**Kick-off: tracked telepresence robot with a tablet and a charging arm**

Three of our colleagues work from abroad and join us through fixed screens. They can't come along when the talk moves to a bench. We want a small tracked robot that carries a tablet on a video call, is driven by the caller, and plugs itself into the wall when the call is over. Our own workshop will build it and look after it: one robot a year.

What it has to do:

- Carry a 10-inch tablet, 266 x 158 x 16 mm and up to 1.3 kg. It goes in and out by hand, without tools.
- Let the caller tilt the screen from upright to 45° back.
- Drive at 0.15 m/s or more on hard floor and short carpet, and cross sills and cable covers 10 mm high.
- Plug into an ordinary NEMA 1-15 wall outlet 300 mm above the floor, and pull out again. Such outlets grip a plug with at least 13 N, and many hold tighter. Nobody is there to help.
- Keep mains voltage out of the robot and out of every moving lead.
- Drive for an hour on a charge, and be full again within 4 hours.
- Stop its tracks within a second if commands cease. One switch must cut every drive.

Limits:

- Without the arm, no more than 420 mm long and 300 mm wide. With the arm stowed, no more than 500 mm high, so that it passes under our benches.
- No more than 4.5 kg with the heaviest tablet, as people will carry it upstairs.
- Dry rooms, 10 to 35 °C.
- Wheels and other wearing pieces must come off with hand tools, without opening the body.

Processes and suppliers are open. Please come back with a layout, the loads behind it, and a plain list of what it won't do.

# The design

**1. The plug sets the loads**

Driving a 4 kg robot on a flat floor is easy. Pushing a plug into a wall is not. I allow 25 N to push it in, about twice the least grip. The other cases are a jammed track, a 1.3 kg tablet held upright, and the arm stretched out in front.



**2. Buy the tracks and draw the hull round them**

Two tracks need 192 pinned links, which isn't worth making for one robot. Spares for 1:16 tanks come as closed chains of 96 links, 8 mm pitch and 45 mm wide. The hull therefore follows such a tank's lower hull, 120 mm across its side walls. Its tow lugs and rivets are only looks.

A folded sheet tub would need sixteen pivots, spring seats and stops fixed to it. A printed ABS tub with 2.5 mm walls carries them all. It is longer than the printer's room, so it is split and glued over a 10 mm lap.

**3. Sixteen sprung wheels for the sills**

On rigid axles, a sill would put the weight on one pair of wheels. Here each 50 mm wheel has an 18 mm swing arm and a 0.6 N/mm spring. Sixteen springs settle 3.2 mm under 31 N. A wheel can then rise 4.1 mm and drop 2.7 mm. More rise would push the top run of track into the guard.

Wheels of 50 mm at 32 mm stations overlap, so every second set sits 10.5 mm further in. The arms are 5 mm aluminium plate, because one axle may take the whole load of a sill.

A clip on the pivot's inner end could only be reached by opening the hull. So a turned keeper, screwed to the hull's side, holds each arm by the rim round its pivot. The screw's head is sunk in it: on a washer it would stand 2.9 mm high, and the nearest wheels leave 2.7 mm.

**4. Three gear stages**

Each track has a 7.2 V brushed motor and three 12:48 stages, 64:1 in all. The sprocket turns at 490°/s on a 25.6 mm pitch radius, which gives 0.22 m/s.

- Two stages would push with only 2 x 0.0625 N m / 25.6 mm = 4.9 N at rated torque.
- Four would crawl at 0.055 m/s.

A 25 N push takes 0.32 N m at each sprocket. That is above the 0.25 N m rating but far below the 1.4 N m peak, and it lasts a moment.

With a track jammed, the last wheel's teeth carry 1.4 N m / 14.4 mm = 97 N. That wheel is 7075 aluminium; the two before it carry less and are acetal. The motors' cans reach 10.6 mm past the centre plane, so they lie one behind the other. A bush in a housing outside the hull holds the shaft about 17 mm from the middle of the track's pull.

**5. The tracks push and the arm is a strut**

Contact plates would need a dock of their own, and we have only an outlet. If the arm alone resisted a level 25 N at outlet height, the shoulder would need 25 N x 209 mm = 5.2 N m. A servo of this size stalls at 2.0.

So the arm is stretched until the thrust runs from the outlet through the shoulder's axis. The outlet's slots bear the upright part, about 11 N. Taken at the blades' roots, the force along that line is 27 N:

- shoulder: none
- elbow: 27 N x 5.5 mm = 0.15 N m
- wrist: 27 N x 33 mm = 0.9 N m, against 1.0 rated

Holding the arm in that pose before contact takes about 0.9 N m at the shoulder (0.095 kg at 92 mm, 0.125 kg at 250 mm, 0.12 kg at 420 mm). That is also close to the rating. The tracks aim the plug sideways, so the arm has no yaw joint.

**6. A light arm that folds**

The servos drive from both ends of their shafts, so each link is a pair of aluminium angles: 20 x 20 over 203 mm, then 15 x 15 over 250 mm. Twelve glued carbon rods keep the pairs from racking. A single rail would load one end of each shaft and twist. The forearm's rails run 16.5 mm to one side of the elbow's axis, so that it folds over the upper arm.

**7. Mains stops at the hand**

A plug on a cord would bring mains down the arm. Instead the hand holds a sealed 12 V, 2.5 A charger with its own blades, and nothing above 12 V runs down. The charger feeds the tablet and a charge controller for the 7.4 V, 3 Ah pack.

A 6 V, 8 A regulator feeds the servos, which draw 3 x 2.2 + 1.2 = 7.8 A with all four stalled. A rocker switch on the deck cuts every drive. Without commands for 0.5 s, the controller sets both tracks to neutral.

**8. The tablet hangs on a bolt, not on a servo**

A servo on the tilt axis would carry the tablet on its own shaft. Here the cradle turns on a through bolt at the tip of a 20 mm square-tube boom. A 20 mm horn rocks it through a pushrod.

The worst case is upright: 12.8 N x 26.8 mm = 0.34 N m. Through the linkage this is 0.34 x 19.8 / 13.6 = 0.50 N m at the servo, about its rating. A tension spring takes about 0.2 N m of the tablet's moment there (0.23 N/mm x 36 mm x 26 mm), so the servo works at less than half its rating.

A sprung clamp with 10 mm of travel holds the tablet's top edge and is lifted by hand.

**9. How one robot's pieces are made**

- **Hull, housings, sprockets, wheels, idlers:** printed ABS. Except in the hull, bores stand upright on the bed; those that run on an axle or take a press fit are drilled or reamed to size.
- **Plates, brackets, decks, charger holder:** laser-cut, and bent where needed. The holes in bent feet are drilled after bending.
- **Gear plates:** 1.5 mm galvanised steel. Each pair is reamed bolted together, so that its shafts line up.
- **Rails, post, boom, spines, feet:** stock angle and tube, sawn and drilled; the arm's rails are also milled. Bolts through the tubes clamp on brass sleeves, so the walls don't cave in.
- **Axles, shafts, bushes, spacers, keepers:** turned. Gears are hobbed.
- **Bought:** tracks, motors, servos, controllers, pack, charger, carbon rods, ball links.

**10. Assembly and service**

1. Glue the hull. Lower in both gearboxes; the shafts enter through slots that are open at the top.
2. Fit the idler axle, swing arms, keepers, springs, housings, sprockets and wheels. Close the tracks with their last pins and tighten them by two screws in the tail.
3. Fit the boards, post, stays, decks and battery.
4. Screw down the platform with the shoulder servo. Add the upper arm, forearm and hand, then glue in the rods.
5. Add the boom, tilt servo, cradle, pushrod, spring and tablet.
6. Plug in the leads. The arm's leads hang in loops and are tied at the platform; the tablet's run down the post.

With a track opened at one pin, the wheel discs come off from the outside in, one screw to a station. Behind them a swing arm pulls out sideways, once its spring and its keeper are off. At the first station the sprocket's outer half must come off before the inner wheel, and at the last station the idler. The battery slides out to the rear.

**11. Check against the brief**

| Target | Verdict |
|---|---|
| Tablet of 1.3 kg, no tools | Met: the clamp lifts 10 mm by hand and its lip covers 6 mm; the tilt servo holds (0.34 - 0.2) x 19.8 / 13.6 = 0.2 N m, against 0.5 rated |
| Tilt of 45° | Met: 49° back to 1° past upright |
| 0.15 m/s | Met on hard floor: 0.22 m/s; carpet to be tested |
| 10 mm sills | The lowest screw head clears 20 mm at rest and 16 mm with the arms on their stops; climbing to be tested |
| Outlet at 300 mm | Reach met: blades at 301 mm |
| Plugging in and out | Missed for tight outlets; near the least grip, to be tested |
| No mains in robot or leads | Met: mains ends inside the sealed charger in the hand |
| One hour's driving | 3 Ah / (2 x 0.7 + 0.3 A) = 1.8 h without arm work; to be tested |
| Full in 4 h | About 3 h; to be tested |
| Stop within 1 s | Set to 0.5 s; to be tested |
| One switch for every drive | Met: it is rated 15 A, and all drives stalled draw about 13 A |
| 420 x 300 x 500 mm | Met: about 365 x 272 x 430 mm |
| 4.5 kg | Estimated 3.57 kg with a 1.0 kg tablet, 3.87 kg with the heaviest |
| Dry rooms, 10 to 35 °C | No seals, which suits dry rooms; the regulator's heat in its vented bay to be tested |
| Wearing pieces off with hand tools, body closed | Met for wheels, idlers, sprockets and swing arms; missed for gears and brushed motors, which are held inside the hull; the buyer must say whether they may be changed from above, with the platform off |

Weak spots, all still open:

- **Grip on the floor.** With the heaviest tablet and a friction of 0.6, the tracks slip at about 30 N going in and 18 N coming out. That suits an outlet near the least grip, not a tight one. At 30 N the wrist needs 1.1 N m, above its rating though below stall. Before release, tight outlets must be measured, and tracks, hand and arm redrawn for their force: a plug stuck half way leaves live blades bare.
- **No brakes.** The arm sags when the power is cut. Unless the buyer allows that, the shoulder needs a brake or a balance spring.
- **Stalled servos.** A lasting stall is sure to trip only a track motor's fuse. A stalled servo can overheat with nobody near, so the power board cuts it off when it draws more than three quarters of its stall current for 3 s: 1.65 A for the arm's servos, 0.9 A for the tilt servo. It stays off until the deck's switch is turned off and on. To be tested with each servo held fast.
- **No battery reading.** The caller can't see the pack's voltage, so the robot may stop away from its outlet. The power board must report it, or the buyer must agree to do without.

The model that follows has no answer yet to tight outlets, to changing gears and motors with the body closed, to the sagging arm or to the missing battery reading, and the robot isn't released until all four are settled.

design.py (build123d, millimetres) builds the pieces and their assembly, and ends with product, the parts list, where each made piece names the folder of its shop programs. Its other words: bodies: what moves as one, the first standing still; joins: how the copies of a body hold; joints: a tree, each at 0 in the pose drawn; stops: copies that meet at the end of a range; loops: pins that close a linkage; couples: gears, screws, belts and cables; rolls: how it runs on the floor; springs: their two ends; cables: drawn only; order: each copy with the way it comes from, and how far; show: about six seconds of the product at work; along: threaded on before the wire is fixed; carries: the load of its use; yearly: how many are made in a year; spec: the ratings, loads, sizes and flows of such a product; drives: what moves each axis; tools: tool points with their payload; tolerances: datums, sizes and fits that matter, by piece. Part 1 of 4:

FILE: design.py
"""Tracked telepresence robot: a 1:16 tank's lower hull, a folding charger arm and a tilting tablet stand.

+x is the robot's left, +y its rear. Pairs of numbers in the side view are (y, z).
"""

import functools
import math

from build123d import *


SIDES = (1, -1)
HAND_OF = {1: "left", -1: "right"}
UP = (Align.CENTER, Align.CENTER, Align.MIN)
DOWN = (Align.CENTER, Align.CENTER, Align.MAX)
FLIP = Rot(180, 0, 0)
SHEET = 1.5  # sheet, and the wall of angles and tubes
BEND_R = 1.5
CLEAR = {2: 2.2, 2.5: 2.9, 3: 3.4}  # clearance holes
THREAD_PITCH = {2: 0.4, 2.5: 0.45, 3: 0.5}
TAP_ROOM, THREAD_EDGE, BORE_EDGE = 1.5, 0.1, 0.2  # drilled under a blind thread; chamfers of turned pieces' holes
PILOT = 2.3  # for 2.9 mm tapping screws
CLINCH_HOLE = 4.2  # for M3 self-clinching nuts
WASHERS = {3: (3.2, 7, 0.5)}
WASHER_T = WASHERS[3][2]


def frame(y, z, angle=0, x=0):
    """A place in the side view: its X points `angle` up from the rear, its Z to the robot's left."""
    return Location(Plane((x, y, z), (0, *polar(1, angle)), (1, 0, 0)))


def polar(radius, angle, centre=(0, 0)):
    return centre[0] + radius * math.cos(math.radians(angle)), centre[1] + radius * math.sin(math.radians(angle))


def outward(place, side, z, at=(0, 0)):
    """On one side of a frame, z from its middle, with Z pointing away from the middle."""
    return place * Pos(*at, side * z) * Rot(0 if side > 0 else 180, 0, 0)


def spot(place, x=0, y=0, z=0):
    return (place * Pos(x, y, z)).position


def way(place, x, y, z):
    return spot(place, x, y, z) - place.position


def between(a, b):
    """Half way from a to b, with Z along that line."""
    return Location(Plane((Vector(a) + Vector(b)) / 2, z_dir=Vector(b) - Vector(a)))


def slab(xs, ys, zs, mode=Mode.ADD):
    """A box from and to the given coordinates, in the part being built."""
    with Locations((sum(xs) / 2, sum(ys) / 2, sum(zs) / 2)):
        Box(abs(xs[1] - xs[0]), abs(ys[1] - ys[0]), abs(zs[1] - zs[0]), mode=mode)


def lead_ins(places, diameter, size=0.3):
    """Chamfers the mouths of holes in the part being built. Z of each place points out of its hole."""
    with Locations(places):
        Cone(diameter / 2 - 0.1, diameter / 2 + size, size + 0.1, align=DOWN, mode=Mode.SUBTRACT)


def mouths(bottom, top, at=(0, 0)):
    """Both ends of a hole along Z."""
    return [Pos(*at, bottom) * FLIP, Pos(*at, top)]


def turned(profile):
    """The half section of a round piece about Z, from (radius, z) corners."""
    with BuildSketch(Plane.XZ) as section:
        Polygon(*profile, align=None)
    return section.sketch


# ---------------------------------------------------------------- hull
WALL = 2.5
HULL_X, FLOOR_Z, GUARD_X, GUARD_T = 60, 23, 100, 2
INNER_X, INNER_Z = HULL_X - WALL, FLOOR_Z + WALL
NOSE, NOSE_BLEND = [(-182, 74), (-170, 35), (-158, FLOOR_Z)], 6
TAIL = [(166, FLOOR_Z), (174, 67)]
GUARD = [(155, 67), (-14, 67), (-135, 77)]
BROW = (-155, 77)
CHEEK_T, LOBE_R, BULGE_R, BULGE_W = 5, 25.5, 21.3, 8
CHEEK_RIVET, CHEEK_DIMPLE, RIVET_D = polar(23.3, 208), (-171, 68), 3  # the rivet from the sprocket's axis
TOW_LUG = [(-186, 73.5), (-186, 50), (-165, 48), (-165, 75.8)]
TOW_EYE, TOW_EYE_D = (-180.5, 54), 3.5
SPLIT_Y, LAP, GLUE_GAP = -10, 10, 0.2  # the tub is longer than the printer's room
GUARD_BOSS = (90, 130)
BOSS_D = 7
BAY_X, BAY_Y, BAY_Z = 25, (10, 140), 48
HATCH_T, HATCH_SLIDE, HATCH_SCREW_Y, HATCH_PLAY = 2, 3, 16, 0.5
BAY_PORT, BAY_PORT_SIZE = (14, 38), (17, 12)  # (x, z) of the hole that the regulator's plug passes

# ---------------------------------------------------------------- running gear
SPROCKET, SPROCKET_TEETH, SPOKES = (-152, 44.5), 20, 10
LINKS, LINK_PITCH, TRACK_X = 96, 8, 83.5
PITCH_R = LINK_PITCH / 2 / math.sin(math.pi / SPROCKET_TEETH)
LANDS = (-17.5, -9.3, -3, 3, 9.3, 16.7, 22.5, 27.5)  # knuckles across a link, from the line of the wheels
KNUCKLE_R, GROUSER, TRACK_PIN_D, HORN_X, HORN_H = 2, 3, 1.2, 7.25, 8
RING_X, RING_T, SPROCKET_BORE, SPROCKET_RECESS = 13, 3, (6.5, 4.6), (9, 6)  # bore: diameter and across its two flats
WHEEL_R, RIM_R, WHEEL_W, WHEEL_Z, WHEEL_GAUGE = 25, 22, 6, 30, 26
STATIONS = [-112 + 32 * k for k in range(8)]
WHEEL_X = (78.5, 68)  # inner face of the outer and of the interleaved sets
DISH_FLOOR, SCREW_WELL = 3, 8.5  # the axle screw lies at the bottom of an open hole
HUB_D, HUB_L, JOURNAL_L = 12, 15, 22
SPIGOT, SPIGOT_L, PRINT_PLAY = (8.4, 7), 7, 0.3  # diameter and across its two flats: it keys the outer wheel to the inner one
THRUST_WASHER = (2.7, 8, 0.8)  # DIN 9021 M2.5
AXLE_D, PLAIN_BORE, END_PLAY = 4, 4.2, 0.15
IDLER_Z, IDLER_R, IDLER_X, IDLER_W, IDLER_L, IDLER_JOURNAL = 37, 21, 78.5, 10, 18, 13  # inside the track
IDLER_TRAVEL = 5  # takes up more than a link's length of track
IDLER_BAR, IDLER_SLOT = 10, 10.4  # both idlers run on one axle, which lies in a slot of each side wall
TENSION_X, TENSION_BOSS_D, TENSION_BOSS_Y = 47, 12, (164, 171)  # two screws through the tail draw the axle back, and nuts lock them
ARM_L, ARM_R, ARM_T, ARM_X, ARM_DROOP = 18, 4.5, 5, 60.3, 10
ARM_TRAVEL = (-9, 13)  # from where the robot's weight sets it; a wheel lifts the top run, which must stay clear of the guard
SOCKET_X, PIVOT_X = 49, 49
SEAT_Z, LEDGE_Z, PIP = 35.5, 51, (3.2, 2.5)  # spring seats
# Sixteen springs of 0.6 N/mm settle 3.2 under the sprung weight of 31 N
WHEEL_SPRING = dict(wire=0.5, outer=5, active_coils=10, free_length=18.7, fitted_length=LEDGE_Z - SEAT_Z)
ARM_EYE = polar(ARM_L, 180 + ARM_DROOP)
PIVOTS = [(y - ARM_EYE[0], WHEEL_Z - ARM_EYE[1]) for y in STATIONS]
ARM_DROPPED, ARM_RAISED = (180 + ARM_DROOP - turn for turn in ARM_TRAVEL)
REBOUND_FACES = [[polar(ARM_R, ARM_DROPPED + 90, polar(along, ARM_DROPPED, pivot)) for along in (3, 11)] for pivot in PIVOTS]
BUMP_PEGS = [polar(ARM_R + 2, ARM_RAISED - 90, polar(8, ARM_RAISED, pivot)) for pivot in PIVOTS]
SPRING_X = ARM_X + ARM_T / 2
# A keeper on the hull's side holds each arm by the rim round its pivot; the screw's head is sunk in it, clear of the wheels
KEEPER_D, KEEPER_FLANGE, KEEPER_SEAT, KEEPER_WELL, KEEPER_L = 8, (11.5, 1), 2, 6.2, ARM_X + ARM_T + 0.25 - HULL_X
KEEPERS = [polar(ARM_R + 0.5 + KEEPER_D / 2, 65, pivot) for pivot in PIVOTS]
HOUSING_R, HOUSING_T, HOUSING_BOSS, SHAFT_SLOT = 25, 4.5, 7.5, 9
HOUSING_SCREWS = [polar(17, angle) for angle in (30, 150, 270)]


def track_pins(idler_y):
    """The pins of one track, a pitch apart, round sprocket, end wheels and idler and along the sag of the top run."""
    ride = WHEEL_R + KNUCKLE_R
    guides = [(*SPROCKET, PITCH_R), (STATIONS[0], WHEEL_Z, ride), (STATIONS[-1], WHEEL_Z, ride),
              (idler_y, IDLER_Z, math.hypot(IDLER_R + KNUCKLE_R, LINK_PITCH / 2)),
              (100, WHEEL_Z + ride + 300, -300), (-20, WHEEL_Z + ride + 500, -500)]
    headings = [math.atan2(z1 - z0, y1 - y0) - math.asin((r1 - r0) / math.hypot(y1 - y0, z1 - z0))
                for (y0, z0, r0), (y1, z1, r1) in zip(guides, guides[1:] + guides[:1])]
    line = []
    for k, (y, z, r) in enumerate(guides):
        turn = (headings[k] - headings[k - 1] + 1) % math.tau - 1
        line += [Vector(y + r * math.sin(a), z - r * math.cos(a)) for a in (headings[k - 1] + turn * i / 60 for i in range(61))]
    line = line[30:] + line
    pins = [line[0]]
    for a, b in zip(line, line[1:]):
        while len(pins) <= LINKS and (b - pins[-1]).length >= LINK_PITCH:
            ahead, off = (b - a).normalized(), a - pins[-1]
            pins.append(a + ahead * (math.sqrt(off.dot(ahead) ** 2 - off.dot(off) + LINK_PITCH**2) - off.dot(ahead)))
    return pins


def tensioned_idler(y=153):
    """The idler stands in its slot where the track closes."""
    for _ in range(5):
        pins = track_pins(y)
        y += (pins[-1] - pins[0]).dot(pins[1] - pins[0]) / LINK_PITCH / 2
    return round(y, 2)


IDLER = (tensioned_idler(), IDLER_Z)
TRACK_PINS = track_pins(IDLER[0])
SPROCKET_TURN = math.degrees(math.atan2(TRACK_PINS[0].Y - SPROCKET[1], TRACK_PINS[0].X - SPROCKET[0]))

# ---------------------------------------------------------------- gearboxes
MODULE, PINION_TEETH, WHEEL_TEETH, SHIFT, BACKLASH, GEAR_W = 0.6, 12, 48, 0.3, 0.08, 5
CENTRES = MODULE * (PINION_TEETH + WHEEL_TEETH) / 2
STAGE = WHEEL_TEETH / PINION_TEETH
FIRST_DIP, MOTOR_ANGLE = -10, {1: -4, -1: 102}  # the motors lie crosswise, one behind the other; the right one's pinion passes the second wheel's tips by 0.9
SECOND_AXIS = polar(CENTRES, 0, SPROCKET)
FIRST_AXIS = polar(CENTRES, FIRST_DIP, SECOND_AXIS)
MOTOR_AXIS = {side: polar(CENTRES, angle, FIRST_AXIS) for side, angle in MOTOR_ANGLE.items()}
PLATE_X, PLATE_GAP = 22, 20.5
GAP_X = PLATE_X + SHEET
OUTER_PLATE_X = GAP_X + PLATE_GAP
GEAR_X = (25, 31, 38)  # first, second and output wheel
GEAR_BORE, KNURL_D, SLEEVE_D, GEAR_PIN = 5, 5.08, 4.8, (2.5, 24)
PLATE_OUTLINE = [(-157, 29), (-76, 29), (-76, 48), (-97, 68), (-152, 68), (-164, 52), (-164, 37)]
PLATE_FOOT_Y, PLATE_FOOT_W, FOOT_SCREW_X, FOOT_SCREW_Y = (-155, -117), 15, 13, (-148, -124)
PILLARS, PILLAR_D = [(-141, 63), (-102, 60), (-81, 35)], 6
SMALL_BUSH, LARGE_BUSH, BUSH_FLANGE, BUSH_L, BUSH_PRESS, RUNNING = (4, 6), (8, 10), 0.8, 3, 0.06, 0.09  # the bushes' seats are knurled; the play leaves room for their bores to close in the plates
SHAFT_X = PLATE_X - 1
SPROCKET_X = TRACK_X - RING_X - RING_T / 2
SPROCKET_SEAT_X = (SPROCKET_X + SPROCKET_RECESS[1], 2 * TRACK_X - SPROCKET_X - SPROCKET_RECESS[1])
MOTOR_D, MOTOR_L, MOTOR_PILOT, MOTOR_HOLES, MOTOR_TABS, TAB_L = 27.7, 32.6, 10, 16, 21, 3.5  # 365-size can: 10 mm pilot, two M2.5 holes

# ---------------------------------------------------------------- arm
SHOULDER, UPPER_L, UPPER_ANGLE = (-157.5, 92.5), 203, 61
FORE_L, FORE_OFFSET, FORE_ANGLE, HAND_ANGLE = 250, 16.5, 130, 33
ELBOW = polar(UPPER_L, UPPER_ANGLE, SHOULDER)
WRIST = polar(FORE_OFFSET, FORE_ANGLE - 90, polar(FORE_L, FORE_ANGLE, ELBOW))
UPPER, FORE, HAND = frame(*SHOULDER, UPPER_ANGLE), frame(*ELBOW, FORE_ANGLE), frame(*WRIST, HAND_ANGLE)
SERVOS = [frame(*SHOULDER, -90), frame(*ELBOW, FORE_ANGLE - 90), HAND]
SERVO_X, SERVO_W, SERVO_FACE = (-10, 30), 20, {1: 17.5, -1: 20.5}
SERVO_HOLES_X, SERVO_HOLES_Y, SERVO_SOCKET = (21, 27.5), (7.5, -7.5), (0, -6)  # M2; the socket's X and Z
PLUG_GRIP = 0.04  # plugs are this much thicker than their sockets
SPLINE_D, DISC_D, DISC_T, DISC_SQUARE = 5.9, 22, 3.5, 11  # 25-tooth servo spline
RAIL_X = 24.5  # inner faces of the rails
RAIL_OUT = RAIL_X + SHEET
DISC_HOLES = [(x * DISC_SQUARE / 2, y * DISC_SQUARE / 2) for x in SIDES for y in SIDES]
UPPER_LEG, UPPER_BACK, RAIL_END, UPPER_FLANGE = 20, 11, 8, (24, 180)
FORE_LEG, FORE_BACK, FORE_START, FORE_NOTCH_R = 15, 24, -11, 12.6
FORE_FLANGE, FORE_NARROW = (13, 162, 215), 5  # where the flange starts, narrows and ends
BRACE_D, STRUT_D, ROD_PLAY = 2, 2.5, 0.1
UPPER_STRUTS = [(x, -7.5) for x in (65, 120, 175)]
FORE_STRUTS = [(18, -20.5), (68, -20.5), (148, -20.5), (152, -12)]
BAY, LONG_BAY = 50, 73  # what a diagonal gains from rail to rail
UPPER_BRACES = [((x, 5.5, side * RAIL_OUT), (x + BAY, 5.5, -side * RAIL_OUT)) for x, side in ((16, 1), (70, -1), (126, 1))]
FORE_BRACES = [((x, -12.5, side * RAIL_OUT), (x + bay, -12.5, -side * RAIL_OUT)) for x, bay, side in ((20, BAY, -1), (74, LONG_BAY, 1))]
PLATFORM_Z, PLATFORM_T, PLATFORM_Y, LID_X = 74, 2, (-168, -98), 57
PLATFORM_TOP = PLATFORM_Z + PLATFORM_T
PLATFORM_SCREWS = [(side * 53, y) for side in SIDES for y in (-163, -104)]
BRACKET_FOOT_Y, BRACKET_FOOT_W, BRACKET_SCREW_OUT, BRACKET_SCREW_Y = (-134, -106), 15, 9.5, (-128, -112)
BRACKET_OUTLINE = [(-168, 68.5), (-137, 68.5), (-137, 80), (-134, 80), (-106, 80), (-106, 85), (-143, 93), (-150, 81), (-168, 80)]
TIES, TIE_LOOP, TIE_BAND, TIE_HOLE = [(8, -106), (42, -106)], (4.4, 2.7), (2.5, 1), 3  # they hold the arm's leads on the platform
CHARGER_X, CHARGER_W, CHARGER_NOSE, CHARGER_SOLE = (-80, -18), 30, 14, -8.5
BLADE, BLADE_GAP = (16, 6.35, 1.5), 12.7  # NEMA 1-15 plug
HOLDER_FRONT, HOLDER_LEG, HOLDER_TAB, FLAG_X, FLAG_TOP, FLAG_W = (-62, -13), 12, (14, 30), 33, 30, 38
HOLDER_FINGERS, HOLDER_FINGER = (-60, -47), (2.5, 5)
HOLDER_W = CHARGER_W + 0.6  # inside the channel
HOLDER_HEEL = 8  # below the right leg; it bears on the servo's front and takes the plug's thrust past the flat neck
NECK_IN, NECK_R = 2, 1.5  # the neck's edges inside the bends at either end, and the radius of its corners
FLAG_NECK = (SERVO_FACE[1] - BEND_R - 1, 16)  # half width; where the flag widens

# ---------------------------------------------------------------- tablet stand
TUBE, POST_FOOT, POST_ANGLE, POST_L, BOOM_ANGLE, BOOM_L, BOOM_TIP = 20, (71, BAY_Z), 70, 254.5, 151, 112, 8
KNEE = polar(POST_L, POST_ANGLE, POST_FOOT)
TILT = polar(BOOM_L, BOOM_ANGLE, KNEE)
POST, BOOM = frame(*POST_FOOT, POST_ANGLE), frame(*KNEE, BOOM_ANGLE)
KNEE_TURN = BOOM_ANGLE - POST_ANGLE
POST_BOLTS, BOOM_BOLTS, GUSSET_W, GUSSET_PAST = [(POST_L - 31, -3), (POST_L - 8, -3)], [(20, -3), (41, -3)], 15, 8
FOOT_LEG, FOOT_L, FOOT_BOLTS, FOOT_SCREWS, FOOT_SCREW_OUT = 15, 56, [(-1.5, 9), (8.5, 9)], (-21, 21), 9
DECK_Z, DECK_Y, GROMMET_AT, GROMMET = 63.5, {"front": (16, 76.5), "rear": (77.5, 169)}, (-10, 104), (10, 13, 17)  # bore, hole and rim
DECK_SCREWS = [(side * 53, y) for side in SIDES for y in (22, 68, 88, 140)]
STAY_AT, STAY_L, ANCHOR, ANCHOR_D = 65, 76, (66, 123, 80), 9
TILT_SERVO_AT, SERVO_PLATE_X, LUG_HOLES = (179, 20.5), 17.5, (48, 10)  # standard servo lugs
LUG_X = SERVO_PLATE_X + SHEET
TILT_SERVO = POST * Pos(*TILT_SERVO_AT, LUG_X) * Rot(0, 0, 180)
TILT_BODY, LUG_T, LUG_L, LUG_HOLE = (40.5, 20, 10), 2.5, 54.5, 4.2  # length, width, middle from the output
LUGS = [(TILT_BODY[2] + x * LUG_HOLES[0] / 2, y * LUG_HOLES[1] / 2) for x in SIDES for y in SIDES]
SERVO_PLATE_SCREWS, SERVO_PLATE_SPARE = [(146, -3), (192, -3)], (146, 6)
NUT_BAR = (16, 6)  # length and square; it takes two lug screws, so that it needs no spanner
HORN_L, HORN_Z, HORN_T = 20, 17, 3
HORN = TILT_SERVO * Rot(0, 0, 90)
TABLET_FOOT, TABLET_ANGLE, TABLET_SIZE, SCREEN = (-13, 300), 54, (158, 266, 16), (118, 216)
TABLET = frame(*TABLET_FOOT, TABLET_ANGLE)  # X up the screen, -Y into its back
TILT_AT = tuple(spot(TABLET.inverse(), 0, *TILT))[:2]
CRADLE_LEG, CRADLE_L, PAD_T = 12, 196, 2
LINER_T, LINER_W, RAIL_LINER_L = 1, 10, 190  # rubber under the tablet and under the clamp keeps it from sliding sideways
RAIL_FOOT = -LINER_T - SHEET
RAIL_BACK = TABLET_SIZE[2] + PAD_T + SHEET
SPINE_LEG, SPINE_L, SPINE_X = 25, 142, TUBE / 2 + 0.6
SPINE_OUT, SPINE_BACK = SPINE_X + SHEET, RAIL_BACK + SHEET
CRADLE_SCREWS, CRADLE_SCREW_UP = (20, 30), 4.5
SPINE_SPARE, SPINE_SPARE_D = (13, -35.5), 2.5  # an empty hole in the right web
LIP_X, LIP_D, LIP_R, LIP_UP, LIP_HOLE_UP = 83, 1.2, 1.8, 8, 5
BALL_AT, BALL_UP, BALL_D, EYE_L = (101, -38), 5, 7, 20  # the rod's upper end on the spine
# The low ball stands on a washer, so that its eye passes the horn's hub
LOW_BALL, HIGH_BALL = spot(HORN, HORN_L, 0, HORN_Z + WASHER_T + BALL_UP), spot(TABLET, *BALL_AT, SPINE_OUT + BALL_UP)
PUSHROD_D, EYE_THREAD, EYE_SPARE = 2.5, 9, 1.5
PUSHROD_L = round((HIGH_BALL - LOW_BALL).length - 2 * (EYE_L - EYE_THREAD + EYE_SPARE), 1)  # the eyes set the link's length, and jam nuts lock them
CLAMP_X, CLAMP_W, CLAMP_FOOT, CLAMP_LIP, CLAMP_TAB, CLAMP_TRAVEL = 25, 21, 62, 6, 11, 10
GUIDES, GUIDE_D, GUIDE_BORE, GUIDE_L = (84, 136), 5, 3.1, SHEET + 0.4  # far apart, so that the clamp doesn't cock when its lip is lifted
PEG_D, PEG_L, PEG_GROOVE, PEG_NECK = 7, 10, 7.5, (5, 1.1)  # spring pegs
SPINE_PEG, BOOM_PEG, CLAMP_PEG = (132, -38), (72, -3), 20
ASSIST_ENDS = spot(TABLET, *SPINE_PEG, -SPINE_OUT - PEG_GROOVE), spot(BOOM, *BOOM_PEG, -TUBE / 2 - PEG_GROOVE)
ASSIST_SPRING = dict(wire=0.7, outer=7, active_coils=36, free_length=37, fitted_length=round((ASSIST_ENDS[1] - ASSIST_ENDS[0]).length - PEG_D, 1))
CLAMP_SPRING = dict(wire=0.7, outer=7, active_coils=20, free_length=26, fitted_length=CLAMP_FOOT - CLAMP_PEG - PEG_D / 2)
STRAP_AT, STRAP_W = 57, 7
SLEEVE_HOLE, TUBE_SLEEVE = 5, (4.95, TUBE - 0.1)  # every bolt through a tube clamps on a sleeve; the cradle turns in one

# ---------------------------------------------------------------- electrics
PACK, PACK_PAD = (37, 70, 20), (18, 50, 3)  # two 18650 cells side by side, on hook-and-loop tape
PACK_AT = (30, 128, DECK_Z + SHEET + PACK_PAD[2])
BOARD, BOARD_AT, BOARD_INSET = (66, 62, 1.6), (-11, -42, 33), 4
BOARD_HOLES = [(x * (BOARD[0] / 2 - BOARD_INSET), y * (BOARD[1] / 2 - BOARD_INSET)) for x in SIDES for y in SIDES]
SERVO_SOCKETS = {name: (-8 + 11.5 * k, -17) for k, name in enumerate(("tilt", "shoulder", "wrist", "elbow"))}
SOCKETS = {"battery": (18, 26), "switch": (-3, 15), "regulator": (3, 0), "left track": (26, 16), "right track": (15, 16), **SERVO_SOCKETS,
           "signals": (9, -26.5), "left signal": (21.5, -26.5), "right signal": (-4.5, -26.5),
           "charger": (-18, -26), "tablet": (-25, -18.5)}  # on the power board; no plug fits a socket of another duty
CONTROLLER, CONTROLLER_AT, HEADER_AT, PIN_PITCH, PIN_H = (22, 30, 1.6), (34.5, -46, 28), (6, -5), 2.54, 8.5
HEADER, HEADER_PIN, SIGNAL_PLUG_H = (7.6, 17.8, 2.5), 0.64, 14
HEADER_PINS = [(x * PIN_PITCH, y * PIN_PITCH) for x in range(-1, 2) for y in range(-3, 4)][:-1]  # one pin is left out, to key the plug
ESC, ESC_AT = (10, 32, 20), (BAY_X + WALL, 28, 37)
REGULATOR, REGULATOR_Y = (26, 44, 11), 116
SWITCH_AT, SWITCH_HOLE, SWITCH_TABS = (-43, 50), (19.2, 13), 7
PORTS, PORT_DEPTH, PLUG_TAIL = {"USB": 70, "DC": 95}, 7, 14  # up the tablet's right edge and behind its screen


# ================================================================ hull
def nose_creases(section):
    return section.vertices().filter_by(lambda v: min(math.dist((v.X, v.Y), at) for at in NOSE[1:]) < 0.1)


def tub_section(inset):
    """The tub in the side view, `inset` inside its skin, open far above."""
    nose_up, tail_up = (Vector(a) + (Vector(a) - Vector(b)) for a, b in ((NOSE[0], NOSE[1]), (TAIL[1], TAIL[0])))
    with BuildSketch(Plane.YZ) as section:
        Polygon(nose_up, *NOSE[1:], TAIL[0], tail_up, align=None)
        fillet(nose_creases(section), NOSE_BLEND)
        if inset:
            offset(amount=-inset, kind=Kind.INTERSECTION)
    return section.sketch


def stay_place(side):
    top, foot = spot(POST, STAY_AT, 0, side * TUBE / 2), Vector(side * ANCHOR[0], *ANCHOR[1:])
    return between(top, foot)


def on_tail(side, y):
    """On the axis of a tension screw, with Z pointing rearward."""
    return Location((side * TENSION_X, y, IDLER_Z), (-90, 0, 0))


@functools.cache
def whole_hull():
    with BuildPart() as hull:
        # The left half: tub, cheek with its tow lug, and track guard
        with BuildSketch(Plane.YZ) as side_view:
            Polygon(*NOSE, *TAIL, *GUARD[1:], BROW, align=None)
            fillet(nose_creases(side_view), NOSE_BLEND)
        extrude(amount=HULL_X)
        with BuildSketch(Plane.YZ.offset(HULL_X - CHEEK_T)):
            Polygon(*TOW_LUG, align=None)
            with Locations(SPROCKET):
                Circle(LOBE_R)
            with Locations(TOW_EYE):
                Circle(TOW_EYE_D / 2, mode=Mode.SUBTRACT)
        extrude(amount=CHEEK_T)
        with Locations(frame(*SPROCKET, x=HULL_X - CHEEK_T)):
            Cylinder(BULGE_R, BULGE_W, align=DOWN)
            with Locations(CHEEK_RIVET):
                Cylinder(RIVET_D / 2, 1.2, align=DOWN)
        with Locations(frame(*CHEEK_DIMPLE, x=HULL_X)):
            Cylinder(RIVET_D / 2, 1, align=DOWN, mode=Mode.SUBTRACT)
        extrude(tub_section(WALL), amount=INNER_X, both=True, mode=Mode.SUBTRACT)
        with BuildSketch(Plane.YZ.offset(HULL_X)):
            Polygon(*GUARD, *[(y, z - GUARD_T) for y, z in GUARD[::-1]], align=None)
        extrude(amount=GUARD_X - HULL_X, dir=(1, 0, 0))
        with Locations((*GUARD_BOSS, GUARD[0][1])):
            Cylinder(3, 7, align=UP)
            Cylinder(PILOT / 2, 7, align=UP, mode=Mode.SUBTRACT)
        with Locations((*ANCHOR[:2], GUARD[0][1])):
            Cylinder(2.6, GUARD_T, align=DOWN, mode=Mode.SUBTRACT)
        # Rebound stops, spring ledge with its pips, ribs that end in the bump stops, and the swing arms' sockets
        with BuildSketch(Plane.YZ.offset(HULL_X)):
            for high, low in REBOUND_FACES:
                Polygon(high, low, (low[0], FLOOR_Z), (high[0], FLOOR_Z), align=None)
        extrude(amount=ARM_T, dir=(1, 0, 0))
        slab((HULL_X, ARM_X + ARM_T), (STATIONS[0] - 5, STATIONS[-1] + 13), (LEDGE_Z, LEDGE_Z + WALL))
        with Locations([(SPRING_X, y, LEDGE_Z) for y in STATIONS]):
            Cylinder(PIP[0] / 2, PIP[1], align=DOWN)
        with Locations([frame(*at, x=HULL_X) for at in BUMP_PEGS]):
            Cylinder(2, ARM_T, align=UP)
            Box(4, LEDGE_Z - BUMP_PEGS[0][1], ARM_T, align=(Align.CENTER, Align.MIN, Align.MIN))
        with BuildSketch(Plane.YZ.offset(SOCKET_X)):
            with Locations(PIVOTS):
                Circle(ARM_R)
                Rectangle(WALL, PIVOTS[0][1] - INNER_Z + 1, align=(Align.CENTER, Align.MAX))
        extrude(amount=INNER_X - SOCKET_X)
        with Locations(on_tail(1, TENSION_BOSS_Y[0])):
            Cylinder(TENSION_BOSS_D / 2, TENSION_BOSS_Y[1] - TENSION_BOSS_Y[0], align=UP)
            Cylinder(CLEAR[3] / 2, TENSION_BOSS_Y[1] - TENSION_BOSS_Y[0], align=UP, mode=Mode.SUBTRACT)
        # The tail is cut down, so that the battery and the rear deck slide out under the stays
        slab((0, INNER_X), (TAIL[0][0], TAIL[1][0]), (DECK_Z - 2, TAIL[1][1]), Mode.SUBTRACT)
        # Bosses for the final drive housing, the swing arms' keepers, the platform and the decks
        side_screws = [frame(*SPROCKET, x=HULL_X) * Pos(*at) for at in HOUSING_SCREWS] + [frame(*at, x=HULL_X) for at in KEEPERS]
        with Locations(side_screws):
            Cylinder(BOSS_D / 2, 9, align=DOWN)
        for screws, top in ((PLATFORM_SCREWS, PLATFORM_Z), (DECK_SCREWS, DECK_Z)):
            for x, y in screws[:len(screws) // 2]:
                slab((x - BOSS_D / 2, INNER_X), (y - BOSS_D / 2, y + BOSS_D / 2), (top - 11, top))
                with Locations((x, y, top)):
                    Cylinder(PILOT / 2, 11, align=DOWN, mode=Mode.SUBTRACT)
        with Locations(side_screws):
            Cylinder(PILOT / 2, 9, align=DOWN, mode=Mode.SUBTRACT)
        with BuildSketch(Plane.YZ.offset(SOCKET_X)):
            with Locations(PIVOTS):
                Circle(PLAIN_BORE / 2)
            with Locations(IDLER):
                SlotCenterToCenter(IDLER_TRAVEL, IDLER_SLOT)
            with Locations((SPROCKET[0], SPROCKET[1] + 20)):
                SlotCenterToCenter(40, SHAFT_SLOT, rotation=90)
        extrude(amount=HULL_X - SOCKET_X, mode=Mode.SUBTRACT)
        lead_ins([frame(*at, x=HULL_X) for at in PIVOTS], PLAIN_BORE)
        with Locations([(FOOT_SCREW_X, y, FLOOR_Z) for y in FOOT_SCREW_Y]):
            Cylinder(CLEAR[3] / 2, WALL, align=UP, mode=Mode.SUBTRACT)
        mirror(about=Plane.YZ)
        # The bay, with the rebate, screw boss and tongue slot of its hatch
        slab((-BAY_X - WALL, BAY_X + WALL), (BAY_Y[0] - 2 * WALL, BAY_Y[1] + WALL), (INNER_Z, BAY_Z))
        slab((-BAY_X - 2 * WALL, BAY_X + 2 * WALL), (BAY_Y[0] - 2 * WALL, BAY_Y[1] + 2 * WALL), (INNER_Z, INNER_Z + WALL / 2))
        slab((-BAY_X, BAY_X), BAY_Y, (FLOOR_Z, BAY_Z - WALL), Mode.SUBTRACT)
        slab((-BOSS_D / 2, BOSS_D / 2), (BAY_Y[0], HATCH_SCREW_Y + BOSS_D / 2), (FLOOR_Z, FLOOR_Z + 12))
        lip = 1 + HATCH_PLAY
        slab((-BAY_X - lip, BAY_X + lip), (BAY_Y[0] + 1 - HATCH_SLIDE, BAY_Y[1] + lip), (FLOOR_Z, FLOOR_Z + HATCH_T), Mode.SUBTRACT)
        slab((-8 - HATCH_PLAY, 8 + HATCH_PLAY), (BAY_Y[1], BAY_Y[1] + 2 * WALL), (FLOOR_Z + HATCH_T, FLOOR_Z + 2 * HATCH_T + HATCH_PLAY), Mode.SUBTRACT)
        with Locations((0, HATCH_SCREW_Y, FLOOR_Z)):
            Cylinder(PILOT / 2, 12, align=UP, mode=Mode.SUBTRACT)
        with BuildSketch(Plane.XZ.offset(-BAY_Y[0])):
            with Locations(BAY_PORT):
                RectangleRounded(*BAY_PORT_SIZE, 2)
        extrude(amount=2 * WALL, mode=Mode.SUBTRACT)
        with Locations([(side * (TUBE / 2 + FOOT_SCREW_OUT), POST_FOOT[0] + y, BAY_Z) for side in SIDES for y in FOOT_SCREWS]):
            Cylinder(CLEAR[3] / 2, WALL, align=DOWN, mode=Mode.SUBTRACT)
        # Bosses for the power board, and a pad for the servo controller
        with Locations([Pos(*BOARD_AT) * Pos(*at) for at in BOARD_HOLES]):
            Cylinder(BOSS_D / 2, BOARD_AT[2] - INNER_Z, align=DOWN)
        with Locations(CONTROLLER_AT):
            Box(CONTROLLER[0] - 4, CONTROLLER[1] - 4, CONTROLLER_AT[2] - INNER_Z, align=DOWN)
    return hull.part


def make_hull_front():
    with BuildPart() as front:
        add(whole_hull())
        split(bisect_by=Plane.XZ.offset(-SPLIT_Y), keep=Keep.TOP)
        # The lap that is glued inside the rear half
        for reach, gap in ((-LAP, 0), (LAP, GLUE_GAP)):
            for side in SIDES:
                slab((side * (INNER_X - gap), side * (INNER_X - 2)), (SPLIT_Y, SPLIT_Y + reach), (42, GUARD[0][1]))
            slab((-SOCKET_X + 5, SOCKET_X - 5), (SPLIT_Y, SPLIT_Y + reach), (INNER_Z + gap, INNER_Z + 2))
        with Locations([Pos(*BOARD_AT) * Pos(*at) for at in BOARD_HOLES]):
            Cylinder(PILOT / 2, BOARD_AT[2] - INNER_Z + 1, align=DOWN, mode=Mode.SUBTRACT)
    return front.part


def make_hull_rear():
    with BuildPart() as rear:
        add(whole_hull())
        split(bisect_by=Plane.XZ.offset(-SPLIT_Y), keep=Keep.BOTTOM)
    return rear.part


def make_hatch():
    with BuildPart() as hatch:
        slab((-BAY_X - 1, BAY_X + 1), (BAY_Y[0] + 1, BAY_Y[1] + 1), (0, HATCH_T))
        slab((-8, 8), (BAY_Y[1] - 6, BAY_Y[1] + 3.5), (HATCH_T, 2 * HATCH_T))
        with Locations((0, HATCH_SCREW_Y)):
            Cylinder(CLEAR[3] / 2, HATCH_T, align=UP, mode=Mode.SUBTRACT)
        with Locations((0, REGULATOR_Y)), GridLocations(7, 0, 5, 1):  # vents under the regulator
            Box(2.5, 24, HATCH_T, align=UP, mode=Mode.SUBTRACT)
    return hatch.part


def make_final_drive_housing():
    """X points up, along the tongue that fills the shaft's slot in the hull. It finds its place on the shaft before its screws are tightened."""
    with BuildPart() as housing:
        Cylinder(HOUSING_R, HOUSING_T, align=UP)
        chamfer(housing.edges().group_by(Axis.Z)[-1], 1.5)
        Cylinder(9, HOUSING_BOSS, align=UP)
        slab((6, BROW[1] - SPROCKET[1]), (0.4 - SHAFT_SLOT / 2, SHAFT_SLOT / 2 - 0.4), (-WALL, 0))
        Cylinder(SHAFT_SLOT / 2, HOUSING_BOSS, align=UP, mode=Mode.SUBTRACT)
        with Locations((0, 0, HOUSING_BOSS)):
            Cylinder(LARGE_BUSH[1] / 2, BUSH_L + 0.5, align=DOWN, mode=Mode.SUBTRACT)
        lead_ins(Pos(0, 0, HOUSING_BOSS), LARGE_BUSH[1])
        with Locations([(z, y) for y, z in HOUSING_SCREWS]):
            Cylinder(CLEAR[3] / 2, HOUSING_T, align=UP, mode=Mode.SUBTRACT)
    return housing.part


# ================================================================ running gear
@functools.cache
def track_link():
    """X across the track, Y from its own pin to the next, Z toward the wheels."""
    middle = LINK_PITCH / 2
    with BuildPart() as link:
        slab((LANDS[0], LANDS[-1]), (KNUCKLE_R + 0.3, LINK_PITCH - KNUCKLE_R - 0.3), (-0.8, KNUCKLE_R))
        with BuildSketch(Plane.XZ.offset(-middle)):
            Polygon((LANDS[0], -0.8), (LANDS[0] + 1.5, -GROUSER), (LANDS[-1] - 4, -GROUSER), (LANDS[-1] - 1.5, -2.3), (LANDS[-1], -0.8), align=None)
        extrude(amount=1.1, both=True)
        for k, (a, b) in enumerate(zip(LANDS, LANDS[1:])):
            y = LINK_PITCH * (k % 2)
            slab((a + 0.15, b - 0.15), (y, middle), (-0.8, KNUCKLE_R))
            with BuildSketch(Plane.YZ.offset(a + 0.15), Plane.YZ.offset(b - 1.05)):
                Polygon((y, 0), (y, -KNUCKLE_R), (middle, 0.3 - GROUSER), (middle, 0), align=None)
            extrude(amount=0.9, dir=(1, 0, 0))
        for x in (RING_X, -RING_X):
            slab((x - 2, x + 2), (-KNUCKLE_R, LINK_PITCH), (-1.3, KNUCKLE_R), Mode.SUBTRACT)
        for k, (a, b) in enumerate(zip(LANDS, LANDS[1:])):
            with Locations(Location(((a + b) / 2, LINK_PITCH * (k % 2), 0), (0, 90, 0))):
                Cylinder(KNUCKLE_R, b - a - 0.3)
                if k % 2:
                    Cylinder(TRACK_PIN_D / 2 + 0.1, b - a, mode=Mode.SUBTRACT)
        with Locations(Location(((LANDS[0] + LANDS[-1]) / 2, 0, 0), (0, 90, 0))):
            Cylinder(TRACK_PIN_D / 2, LANDS[-1] - LANDS[0])
        with BuildSketch(Plane.YZ.offset(HORN_X - 1), Plane.YZ.offset(-HORN_X - 1)):
            Polygon((middle - 1.7, KNUCKLE_R), (middle + 1.7, KNUCKLE_R), (middle + 1, HORN_H), (middle - 1, HORN_H), align=None)
        extrude(amount=2)
    return link.part


def make_track(side):
    """A spare track for 1:16 tanks: 96 links, each with its steel pin. The last pin closes it round the wheels."""
    links = []
    for a, b in zip(TRACK_PINS, TRACK_PINS[1:]):
        start, end = (Vector(0, p.X, p.Y) for p in (a, b)[::side])
        links.append(track_link().solid().moved(Location(Plane(start, (side, 0, 0), Vector(side, 0, 0).cross(end - start)))))
    return Compound(links)


def make_sprocket_half():
    """Two of these, hub to hub, make a sprocket. A roller seat and the bore's flats lie on X."""
    hub_l = TRACK_X - SPROCKET_X
    with BuildPart() as half:
        with BuildSketch():
            Circle(PITCH_R + 0.6)
            with PolarLocations(PITCH_R, SPROCKET_TEETH):
                Circle(KNUCKLE_R + 0.25, mode=Mode.SUBTRACT)
                Polygon((-0.8, -2.1), (1, -2.75), (1, 2.75), (-0.8, 2.1), align=None, mode=Mode.SUBTRACT)
            Circle(18, mode=Mode.SUBTRACT)
            Circle(10)
            with PolarLocations(14, SPOKES, 9):
                Rectangle(9, 2)
        extrude(amount=RING_T)
        Cylinder(7, hub_l, align=UP)
        with BuildSketch():
            Circle(20.9)
            Circle(20, mode=Mode.SUBTRACT)
            with PolarLocations(22.3, SPOKES, 9), Locations((0, 0), (-13.8, 0)):  # bolt marks on rim and hub
                Circle(0.7)
        extrude(amount=0.6, mode=Mode.SUBTRACT)
        with BuildSketch():
            Circle(SPROCKET_BORE[0] / 2 + 0.15)
            Rectangle(SPROCKET_BORE[1] + 0.3, 2 * SPROCKET_BORE[0], mode=Mode.INTERSECT)
        extrude(amount=hub_l, mode=Mode.SUBTRACT)
        Cylinder(SPROCKET_RECESS[0] / 2, SPROCKET_RECESS[1], align=UP, mode=Mode.SUBTRACT)
    return half.part


CAP_D, CAP_H, CAP_PLUG_L, CAP_PRESS = 14, 3.5, 2, 0.05
PRY_GROOVE = (11, 0.6)  # diameter and width: a screwdriver lifts the cap by it


def make_sprocket_cap():
    """Domed, with its crown at the origin."""
    seat, end, neck, rim = (SPROCKET_RECESS[0] + CAP_PRESS) / 2, CAP_H + CAP_PLUG_L, PRY_GROOVE[0] / 2, CAP_H - PRY_GROOVE[1]
    with BuildPart() as cap:
        with BuildSketch(Plane.XZ):
            with BuildLine():
                Polyline((0, 0), (0, end), (seat - 0.3, end), (seat, end - 0.3), (seat, CAP_H), (neck, CAP_H), (neck, rim), (CAP_D / 2, rim), (CAP_D / 2, CAP_H / 2))
                TangentArc((0, 0), (CAP_D / 2, CAP_H / 2), tangent=(1, 0))
            make_face()
        revolve(axis=Axis.Z)
    return cap.part


def dish_section(bore):
    with BuildSketch(Plane.XZ) as section:
        with BuildLine():
            Polyline((8.5, DISH_FLOOR), (bore / 2, DISH_FLOOR), (bore / 2, 0), (RIM_R, 0), (RIM_R, WHEEL_W), (RIM_R - 1.3, WHEEL_W), (RIM_R - 1.8, WHEEL_W - 0.9))
            TangentArc((8.5, DISH_FLOOR), (RIM_R - 1.8, WHEEL_W - 0.9), tangent=(1, 0))
        make_face()
    return section.sketch


def spigot_section(z, play=0):
    with BuildSketch(Plane.XY.offset(z)) as section:
        Circle((SPIGOT[0] + play) / 2)
        Rectangle(SPIGOT[1] + play, HUB_D, mode=Mode.INTERSECT)
    return section.sketch


SPIGOT_END = HUB_L - SPIGOT_L - WHEEL_GAUGE  # from the outer wheel's back


def make_outer_wheel():
    """Its spigot stands on the floor of the inner wheel's socket; the axle screw's washer keeps both on."""
    neck, flare = SPIGOT_END + SPIGOT_L + PRINT_PLAY, (HUB_D - SPIGOT[0]) / 2
    with BuildPart() as wheel:
        revolve(dish_section(PLAIN_BORE), Axis.Z)
        revolve(turned([(0, 0), (0, neck), (SPIGOT[0] / 2, neck), (HUB_D / 2, neck + flare), (HUB_D / 2, 0)]), Axis.Z)
        extrude(spigot_section(SPIGOT_END), amount=neck - SPIGOT_END)
        with Locations((0, 0, DISH_FLOOR)):
            CounterBoreHole(PLAIN_BORE / 2, SCREW_WELL / 2, WHEEL_GAUGE + DISH_FLOOR - JOURNAL_L)
            with PolarLocations(6.6, 6):
                Cylinder(0.8, 0.8, align=UP)
        lead_ins(Pos(0, 0, SPIGOT_END) * FLIP, PLAIN_BORE)
    return wheel.part


def make_inner_wheel():
    with BuildPart() as wheel:
        revolve(dish_section(PLAIN_BORE), Axis.Z)
        Cylinder(HUB_D / 2, HUB_L, align=UP)
        Cylinder(PLAIN_BORE / 2, HUB_L, align=UP, mode=Mode.SUBTRACT)
        extrude(spigot_section(HUB_L, PRINT_PLAY), amount=-SPIGOT_L, mode=Mode.SUBTRACT)
        chamfer(wheel.faces().sort_by(Axis.Z)[-1].inner_wires()[0].edges(), 0.4)
        lead_ins(FLIP, PLAIN_BORE)
    return wheel.part


def make_axle_washer():
    bore, outside, thick = THRUST_WASHER
    with BuildPart() as washer:
        Cylinder(outside / 2, thick, align=UP)
        Cylinder(bore / 2, thick, align=UP, mode=Mode.SUBTRACT)
    return washer.part


TYRE_EDGE, TYRE_BORE = 1.8, 2 * RIM_R + 0.1


def make_tyre():
    with BuildPart() as tyre:
        Cylinder(WHEEL_R, WHEEL_W, align=UP)
        fillet(tyre.edges().filter_by(GeomType.CIRCLE), TYRE_EDGE)
        Cylinder(TYRE_BORE / 2, WHEEL_W, align=UP, mode=Mode.SUBTRACT)
    return tyre.part


def make_idler():
    with BuildPart() as idler:
        revolve(turned([(PLAIN_BORE / 2, 0), (IDLER_R - 0.6, 0), (IDLER_R, 0.6), (IDLER_R, IDLER_W - 0.6), (IDLER_R - 0.6, IDLER_W), (13, IDLER_W),
                        (HUB_D / 2, IDLER_L), (SCREW_WELL / 2, IDLER_L), (SCREW_WELL / 2, IDLER_JOURNAL), (PLAIN_BORE / 2, IDLER_JOURNAL)]), Axis.Z)
        with PolarLocations(16, 6):
            Cylinder(2.5, IDLER_W, align=UP, mode=Mode.SUBTRACT)
        lead_ins(FLIP, PLAIN_BORE)
    return idler.part


ARM_SEAT, ARM_SEAT_W, EYE_LEAD_IN = SEAT_Z - PIVOTS[0][1], 6, 0.3


def swing_arm_section():
    with BuildSketch() as section:
        SlotCenterPoint((ARM_EYE[0] / 2, ARM_EYE[1] / 2), ARM_EYE, 2 * ARM_R)
        with Locations((ARM_EYE[0], ARM_SEAT)):
            Rectangle(ARM_SEAT_W, 4, align=(Align.CENTER, Align.MAX))
    return section.sketch


def make_swing_arm():
    """About its pivot, as it stands in the side view; the same piece on both sides. Metal: on a sill one axle bears on its eye with 40 MPa."""
    with BuildPart() as arm:
        extrude(swing_arm_section(), amount=ARM_T / 2, both=True)
        with Locations((0, 0), ARM_EYE):
            Cylinder(AXLE_D / 2, ARM_T, mode=Mode.SUBTRACT)
        lead_ins(mouths(-ARM_T / 2, ARM_T / 2) + mouths(-ARM_T / 2, ARM_T / 2, ARM_EYE), AXLE_D, EYE_LEAD_IN)
        with Locations(Location((ARM_EYE[0], ARM_SEAT, 0), (-90, 0, 0))):
            Cylinder(PIP[0] / 2, PIP[1], align=UP)
    return arm.part


def stepped(steps, edge=0.3):
    """The outline (radius, z) of a shaft from z = 0, from (diameter, z where it ends) steps. Ends are chamfered; a press seat rises by a short taper."""
    corners, z, before = [], 0, steps[0][0]
    for diameter, end in steps:
        corners += [(diameter / 2, z + (0.5 if 0 < diameter - before < 0.3 else 0)), (diameter / 2, end)]
        z, before = end, diameter
    (r0, _), (r1, _) = corners[0], corners[-1]
    return [(r0 - edge, 0), (r0, edge), *corners[1:-1], (r1, z - edge), (r1 - edge, z)]


def shaft(outline, bore=0, tapped=None):
    """A turned piece; tapped: (thread, depth) of a blind hole in its upper end."""
    top = outline[-1][1]
    with BuildPart() as piece:
        revolve(turned([(bore / 2, 0), *outline, (bore / 2, top)]), Axis.Z)
        if bore:
            lead_ins(mouths(0, top), bore, BORE_EDGE)
        if tapped:
            size, depth = tapped
            core, drilled = (size - THREAD_PITCH[size]) / 2, top - depth - TAP_ROOM
            revolve(turned([(0, top), (size / 2, top), (size / 2, top - depth), (core, top - depth), (core, drilled), (0, drilled - 0.6 * core)]), Axis.Z, mode=Mode.SUBTRACT)
            lead_ins(Pos(0, 0, top), size, THREAD_EDGE)
    return piece.part


def grooved(blank, diameter, start, width):
    with BuildPart() as piece:
        add(blank)
        revolve(turned([(diameter / 2, start), (diameter, start), (diameter, start + width), (diameter / 2, start + width)]), Axis.Z, mode=Mode.SUBTRACT)
    return piece.part


AXLE_KNURL_D, AXLE_THREAD = AXLE_D + 0.06, (2.5, 6)
PIVOT_OUTLINE = stepped([(AXLE_D, ARM_X - PIVOT_X), (AXLE_KNURL_D, ARM_X + ARM_T - PIVOT_X)])
STUB_OUTLINES = [stepped([(AXLE_KNURL_D, ARM_T), (6, x - END_PLAY - ARM_X), (AXLE_D, x + JOURNAL_L + END_PLAY - ARM_X)]) for x in WHEEL_X]
IDLER_AXLE_L, IDLER_SHOULDER = 2 * (IDLER_X + IDLER_JOURNAL + END_PLAY), IDLER_JOURNAL + 2 * END_PLAY
IDLER_AXLE_END = [(AXLE_D / 2 - 0.3, 0), (AXLE_D / 2, 0.3), (AXLE_D / 2, IDLER_SHOULDER), (IDLER_BAR / 2 - 0.5, IDLER_SHOULDER), (IDLER_BAR / 2, IDLER_SHOULDER + 0.5)]
IDLER_AXLE_OUTLINE = IDLER_AXLE_END + [(r, IDLER_AXLE_L - z) for r, z in IDLER_AXLE_END[::-1]]
TENSION_HOLES, TENSION_THREAD = [IDLER_AXLE_L / 2 + side * TENSION_X for side in SIDES], 3


def make_arm_pivot():
    return shaft(PIVOT_OUTLINE)


KEEPER_OUTLINE = stepped([(KEEPER_D, KEEPER_L), (KEEPER_FLANGE[0], KEEPER_L + KEEPER_FLANGE[1])], 0.2)


def make_pivot_keeper():
    with BuildPart() as keeper:
        add(shaft(KEEPER_OUTLINE, CLEAR[3]))
        with Locations((0, 0, KEEPER_SEAT)):
            Cylinder(KEEPER_WELL / 2, KEEPER_L, align=UP, mode=Mode.SUBTRACT)
        lead_ins(Pos(0, 0, KEEPER_L + KEEPER_FLANGE[1]), KEEPER_WELL, BORE_EDGE)
    return keeper.part


def make_long_stub_axle():
    return shaft(STUB_OUTLINES[0], tapped=AXLE_THREAD)


def make_short_stub_axle():
    return shaft(STUB_OUTLINES[1], tapped=AXLE_THREAD)


def make_idler_axle():
    """The track's pull goes from its cross holes into the tension screws, and its moment from one screw to the other."""
    middle = Plane.XY.offset(IDLER_AXLE_L / 2)
    with BuildPart() as axle:
        add(shaft(IDLER_AXLE_OUTLINE, tapped=AXLE_THREAD))
        split(bisect_by=middle, keep=Keep.TOP)
        mirror(about=middle)
        with Locations([Location((0, 0, z), (0, 90, 0)) for z in TENSION_HOLES]):
            Cylinder(TENSION_THREAD / 2, 2 * IDLER_BAR, mode=Mode.SUBTRACT)
    return axle.part


def coil(wire, outer, fitted_length, **_):
    with BuildPart() as spring:
        Cylinder(outer / 2, fitted_length, align=UP)
        Cylinder(outer / 2 - wire, fitted_length, align=UP, mode=Mode.SUBTRACT)
    return spring.part


def make_wheel_spring():
    return coil(**WHEEL_SPRING)


# ================================================================ gearboxes
def tip_diameter(teeth, shift):
    return MODULE * (teeth + 2 + 2 * shift)

@functools.cache
def gear_section(teeth, shift):
    """Involute teeth, 20 degrees, with a tooth on X."""
    pressure, pitch_r = math.radians(20), MODULE * teeth / 2
    base, tip, root = pitch_r * math.cos(pressure), tip_diameter(teeth, shift) / 2, pitch_r + MODULE * (shift - 1.25)
    thickness = MODULE * (math.pi / 2 + 2 * shift * math.tan(pressure)) - BACKLASH

    def half_angle(r):
        rolled = math.acos(min(base / r, 1))
        return math.degrees(thickness / 2 / pitch_r + math.tan(pressure) - pressure - math.tan(rolled) + rolled)

    radii = (root, (root + tip) / 2, tip)
    with BuildSketch() as section:
        with BuildLine():
            for k in range(teeth):
                rise, fall = ([polar(r, 360 * k / teeth + sign * half_angle(r)) for r in radii] for sign in (-1, 1))
                ThreePointArc(*rise)
                Line(rise[-1], fall[-1])
                ThreePointArc(*fall[::-1])
                Line(fall[0], polar(root, 360 * (k + 1) / teeth - half_angle(root)))
        make_face()
    return section.sketch


def hobbed(blank, teeth, shift, start, end):
    with BuildPart() as gear:
        add(blank)
        with BuildSketch(Plane.XY.offset(start)):
            Circle(tip_diameter(teeth, shift))
            add(gear_section(teeth, shift), mode=Mode.SUBTRACT)
        extrude(amount=end - start, mode=Mode.SUBTRACT)
    return gear.part


WHEEL_OUTLINE = stepped([(tip_diameter(WHEEL_TEETH, -SHIFT), GEAR_W)], 0.2)


def make_gear_wheel():
    return hobbed(shaft(WHEEL_OUTLINE, GEAR_BORE), WHEEL_TEETH, -SHIFT, 0, GEAR_W)


def make_output_wheel():
    """The same wheel in metal: with a track jammed its teeth carry 97 N, too much for acetal."""
    return make_gear_wheel()


PINION_X, PINION_L, PINION_BORE = GAP_X + 0.2, PLATE_GAP - 0.4, GEAR_PIN[0] + 0.03
PINION_SEATS = [x - PINION_X for x in GEAR_X[:2]]
PINION_TEETH_AT = [(PINION_SEATS[0] + GEAR_W, PINION_SEATS[1] + GEAR_W + 1), (PINION_SEATS[1] + GEAR_W, PINION_L)]


def pinion_outline(stage):
    """A pinion's blank on a sleeve, with a knurled seat for the wheel that drives it."""
    start, end = PINION_TEETH_AT[stage]
    steps = [(SLEEVE_D, PINION_SEATS[stage]), (KNURL_D, start), (tip_diameter(PINION_TEETH, SHIFT), end)]
    return stepped(steps + [(SLEEVE_D, PINION_L)] * (end < PINION_L), 0.2)


def pinion(stage):
    return hobbed(shaft(pinion_outline(stage), PINION_BORE), PINION_TEETH, SHIFT, *PINION_TEETH_AT[stage])


def make_first_pinion():
    return pinion(0)


def make_second_pinion():
    return pinion(1)


SHAFT_THREAD, CENTRE_HOLE = (3, 9), 2
SHAFT_OUTLINE = stepped([(d, x - SHAFT_X) for d, x in (
    (SMALL_BUSH[0] - RUNNING, GAP_X + BUSH_FLANGE + 0.2), (SLEEVE_D, GEAR_X[2]), (KNURL_D, GEAR_X[2] + GEAR_W),
    (LARGE_BUSH[0] - RUNNING, SPROCKET_SEAT_X[0]), (SPROCKET_BORE[0], SPROCKET_SEAT_X[1]))])
SHAFT_FLAT, SHAFT_SHOULDER = SPROCKET_BORE[1] / 2, SPROCKET_SEAT_X[0] - SHAFT_X


def make_output_shaft():
    with BuildPart() as piece:
        add(shaft(SHAFT_OUTLINE, tapped=SHAFT_THREAD))
        for side in SIDES:
            slab((side * SHAFT_FLAT, side * 4), (-4, 4), (SHAFT_SHOULDER, SHAFT_OUTLINE[-1][1]), Mode.SUBTRACT)
        Cone(CENTRE_HOLE / 2, 0, CENTRE_HOLE / 2, align=UP, mode=Mode.SUBTRACT)
    return piece.part


def bush_outline(size):
    return stepped([(size[1] + BUSH_PRESS, BUSH_L), (size[1] + 2, BUSH_L + BUSH_FLANGE)], 0.2)


def make_small_bush():
    return shaft(bush_outline(SMALL_BUSH), SMALL_BUSH[0])


def make_large_bush():
    return shaft(bush_outline(LARGE_BUSH), LARGE_BUSH[0])


PILLAR_OUTLINE, PILLAR_THREAD = stepped([(PILLAR_D, PLATE_GAP)]), (3, 7)


def make_pillar():
    size, depth = PILLAR_THREAD
    with BuildPart() as pillar:
        add(shaft(PILLAR_OUTLINE, size - THREAD_PITCH[size]))
        with Locations(mouths(0, PLATE_GAP)):
            Cylinder(size / 2, depth, align=DOWN, mode=Mode.SUBTRACT)
        lead_ins(mouths(0, PLATE_GAP), size, THREAD_EDGE)
    return pillar.part


def motor_screws(side):
    return [polar(MOTOR_HOLES / 2, MOTOR_ANGLE[side] + turn, MOTOR_AXIS[side]) for turn in (90, -90)]


def gear_plate_section(holes):
    with BuildSketch() as section:
        Polygon(*PLATE_OUTLINE, align=None)
        fillet(section.vertices().filter_by(lambda v: v.Y > PLATE_OUTLINE[0][1] or v.X > PLATE_FOOT_Y[1]), 3)
        for at, diameter in holes + [(at, CLEAR[3]) for at in PILLARS]:
            with Locations(at):
                Circle(diameter / 2, mode=Mode.SUBTRACT)
    return section.sketch


# An outer plate is bolted flat on its inner plate by the pillars' holes, and the three seats are drilled and reamed through both at the inner plate's
# sizes. The outer plate's are then opened to size, and the two stay a pair
PIN_SEAT = GEAR_PIN[0] - 0.03
OUTER_PLATE_REAMED = [(SPROCKET, LARGE_BUSH[1]), (FIRST_AXIS, PINION_BORE), (SECOND_AXIS, PINION_BORE)]
INNER_PLATE_REAMED = [(SPROCKET, SMALL_BUSH[1]), (FIRST_AXIS, PIN_SEAT), (SECOND_AXIS, PIN_SEAT)]


def make_outer_gear_plate():
    with BuildPart() as plate:
        extrude(gear_plate_section(OUTER_PLATE_REAMED), amount=SHEET, dir=(0, 0, 1))
    return plate.part


def bent_strip(plane, corners):
    """The section of bent sheet on `plane`, from the corners of its middle line."""
    with BuildSketch(plane) as section:
        with BuildLine():
            FilletPolyline(*corners, radius=BEND_R + SHEET / 2)
        trace(line_width=SHEET)
    return section.sketch


def footed_plate(web, toward, top, sole, span, width, holes):
    """A side-view plate from z = 0 to SHEET, with a foot bent toward +Z or -Z. holes: (X, Z, diameter) in the foot."""
    with BuildPart() as plate:
        extrude(web, amount=SHEET, dir=(0, 0, 1))
        toe = SHEET / 2 + toward * (width - SHEET / 2)
        strip = bent_strip(Plane.YZ.offset(span[0]), [(top, SHEET / 2), (sole + SHEET / 2, SHEET / 2), (sole + SHEET / 2, toe)])
        extrude(strip, amount=span[1] - span[0], dir=(1, 0, 0))
        for x, z, diameter in holes:
            with Locations(Location((x, sole, z), (-90, 0, 0))):
                Cylinder(diameter / 2, SHEET, align=UP, mode=Mode.SUBTRACT)
    return plate.part


def inner_plate_section(side, reamed=INNER_PLATE_REAMED):
    return gear_plate_section(reamed + [(MOTOR_AXIS[side], MOTOR_PILOT + 0.1)] + [(at, CLEAR[2.5]) for at in motor_screws(side)])


def inner_plate_seats(side):
    return [(y, side * FOOT_SCREW_X - inner_plate_x(side), CLINCH_HOLE) for y in FOOT_SCREW_Y]


def inner_plate_x(side):
    return PLATE_X if side > 0 else -GAP_X


def inner_gear_plate(side):
    return footed_plate(inner_plate_section(side), -side, PLATE_OUTLINE[0][1], INNER_Z, PLATE_FOOT_Y, PLATE_FOOT_W, inner_plate_seats(side))


def make_left_gear_plate():
    return inner_gear_plate(1)


def make_right_gear_plate():
    return inner_gear_plate(-1)


def make_motor():
    with BuildPart() as motor:
        Cylinder(MOTOR_D / 2, MOTOR_L, align=DOWN)
        fillet(motor.edges().filter_by(GeomType.CIRCLE), 1)
        Cylinder(MOTOR_PILOT / 2, 2, align=UP)
        with Locations((0, 0, -MOTOR_L)):
            Cylinder(5, 2.5, align=DOWN)
            with GridLocations(0, MOTOR_TABS, 1, 2):
                Box(2.8, 0.5, TAB_L, align=DOWN)
        with Locations((0, MOTOR_HOLES / 2), (0, -MOTOR_HOLES / 2)):
            Cylinder(1.25, 4, align=DOWN, mode=Mode.SUBTRACT)
        with Locations((0, 0, 2)):
            Cylinder(1.18, MOTOR_L, align=DOWN, mode=Mode.SUBTRACT)
    return motor.part


def make_motor_shaft():
    """The motor's shaft with the pinion that it is sold with; a gap points along -X."""
    start = GEAR_X[0] - PLATE_X - 0.5
    with BuildPart() as piece:
        with Locations((0, 0, start)):
            Cylinder(1.15, MOTOR_L, align=DOWN)
        extrude(Pos(0, 0, start) * Rot(0, 0, 180 / PINION_TEETH) * gear_section(PINION_TEETH, SHIFT), amount=GEAR_W + 1, dir=(0, 0, 1))
    return piece.part
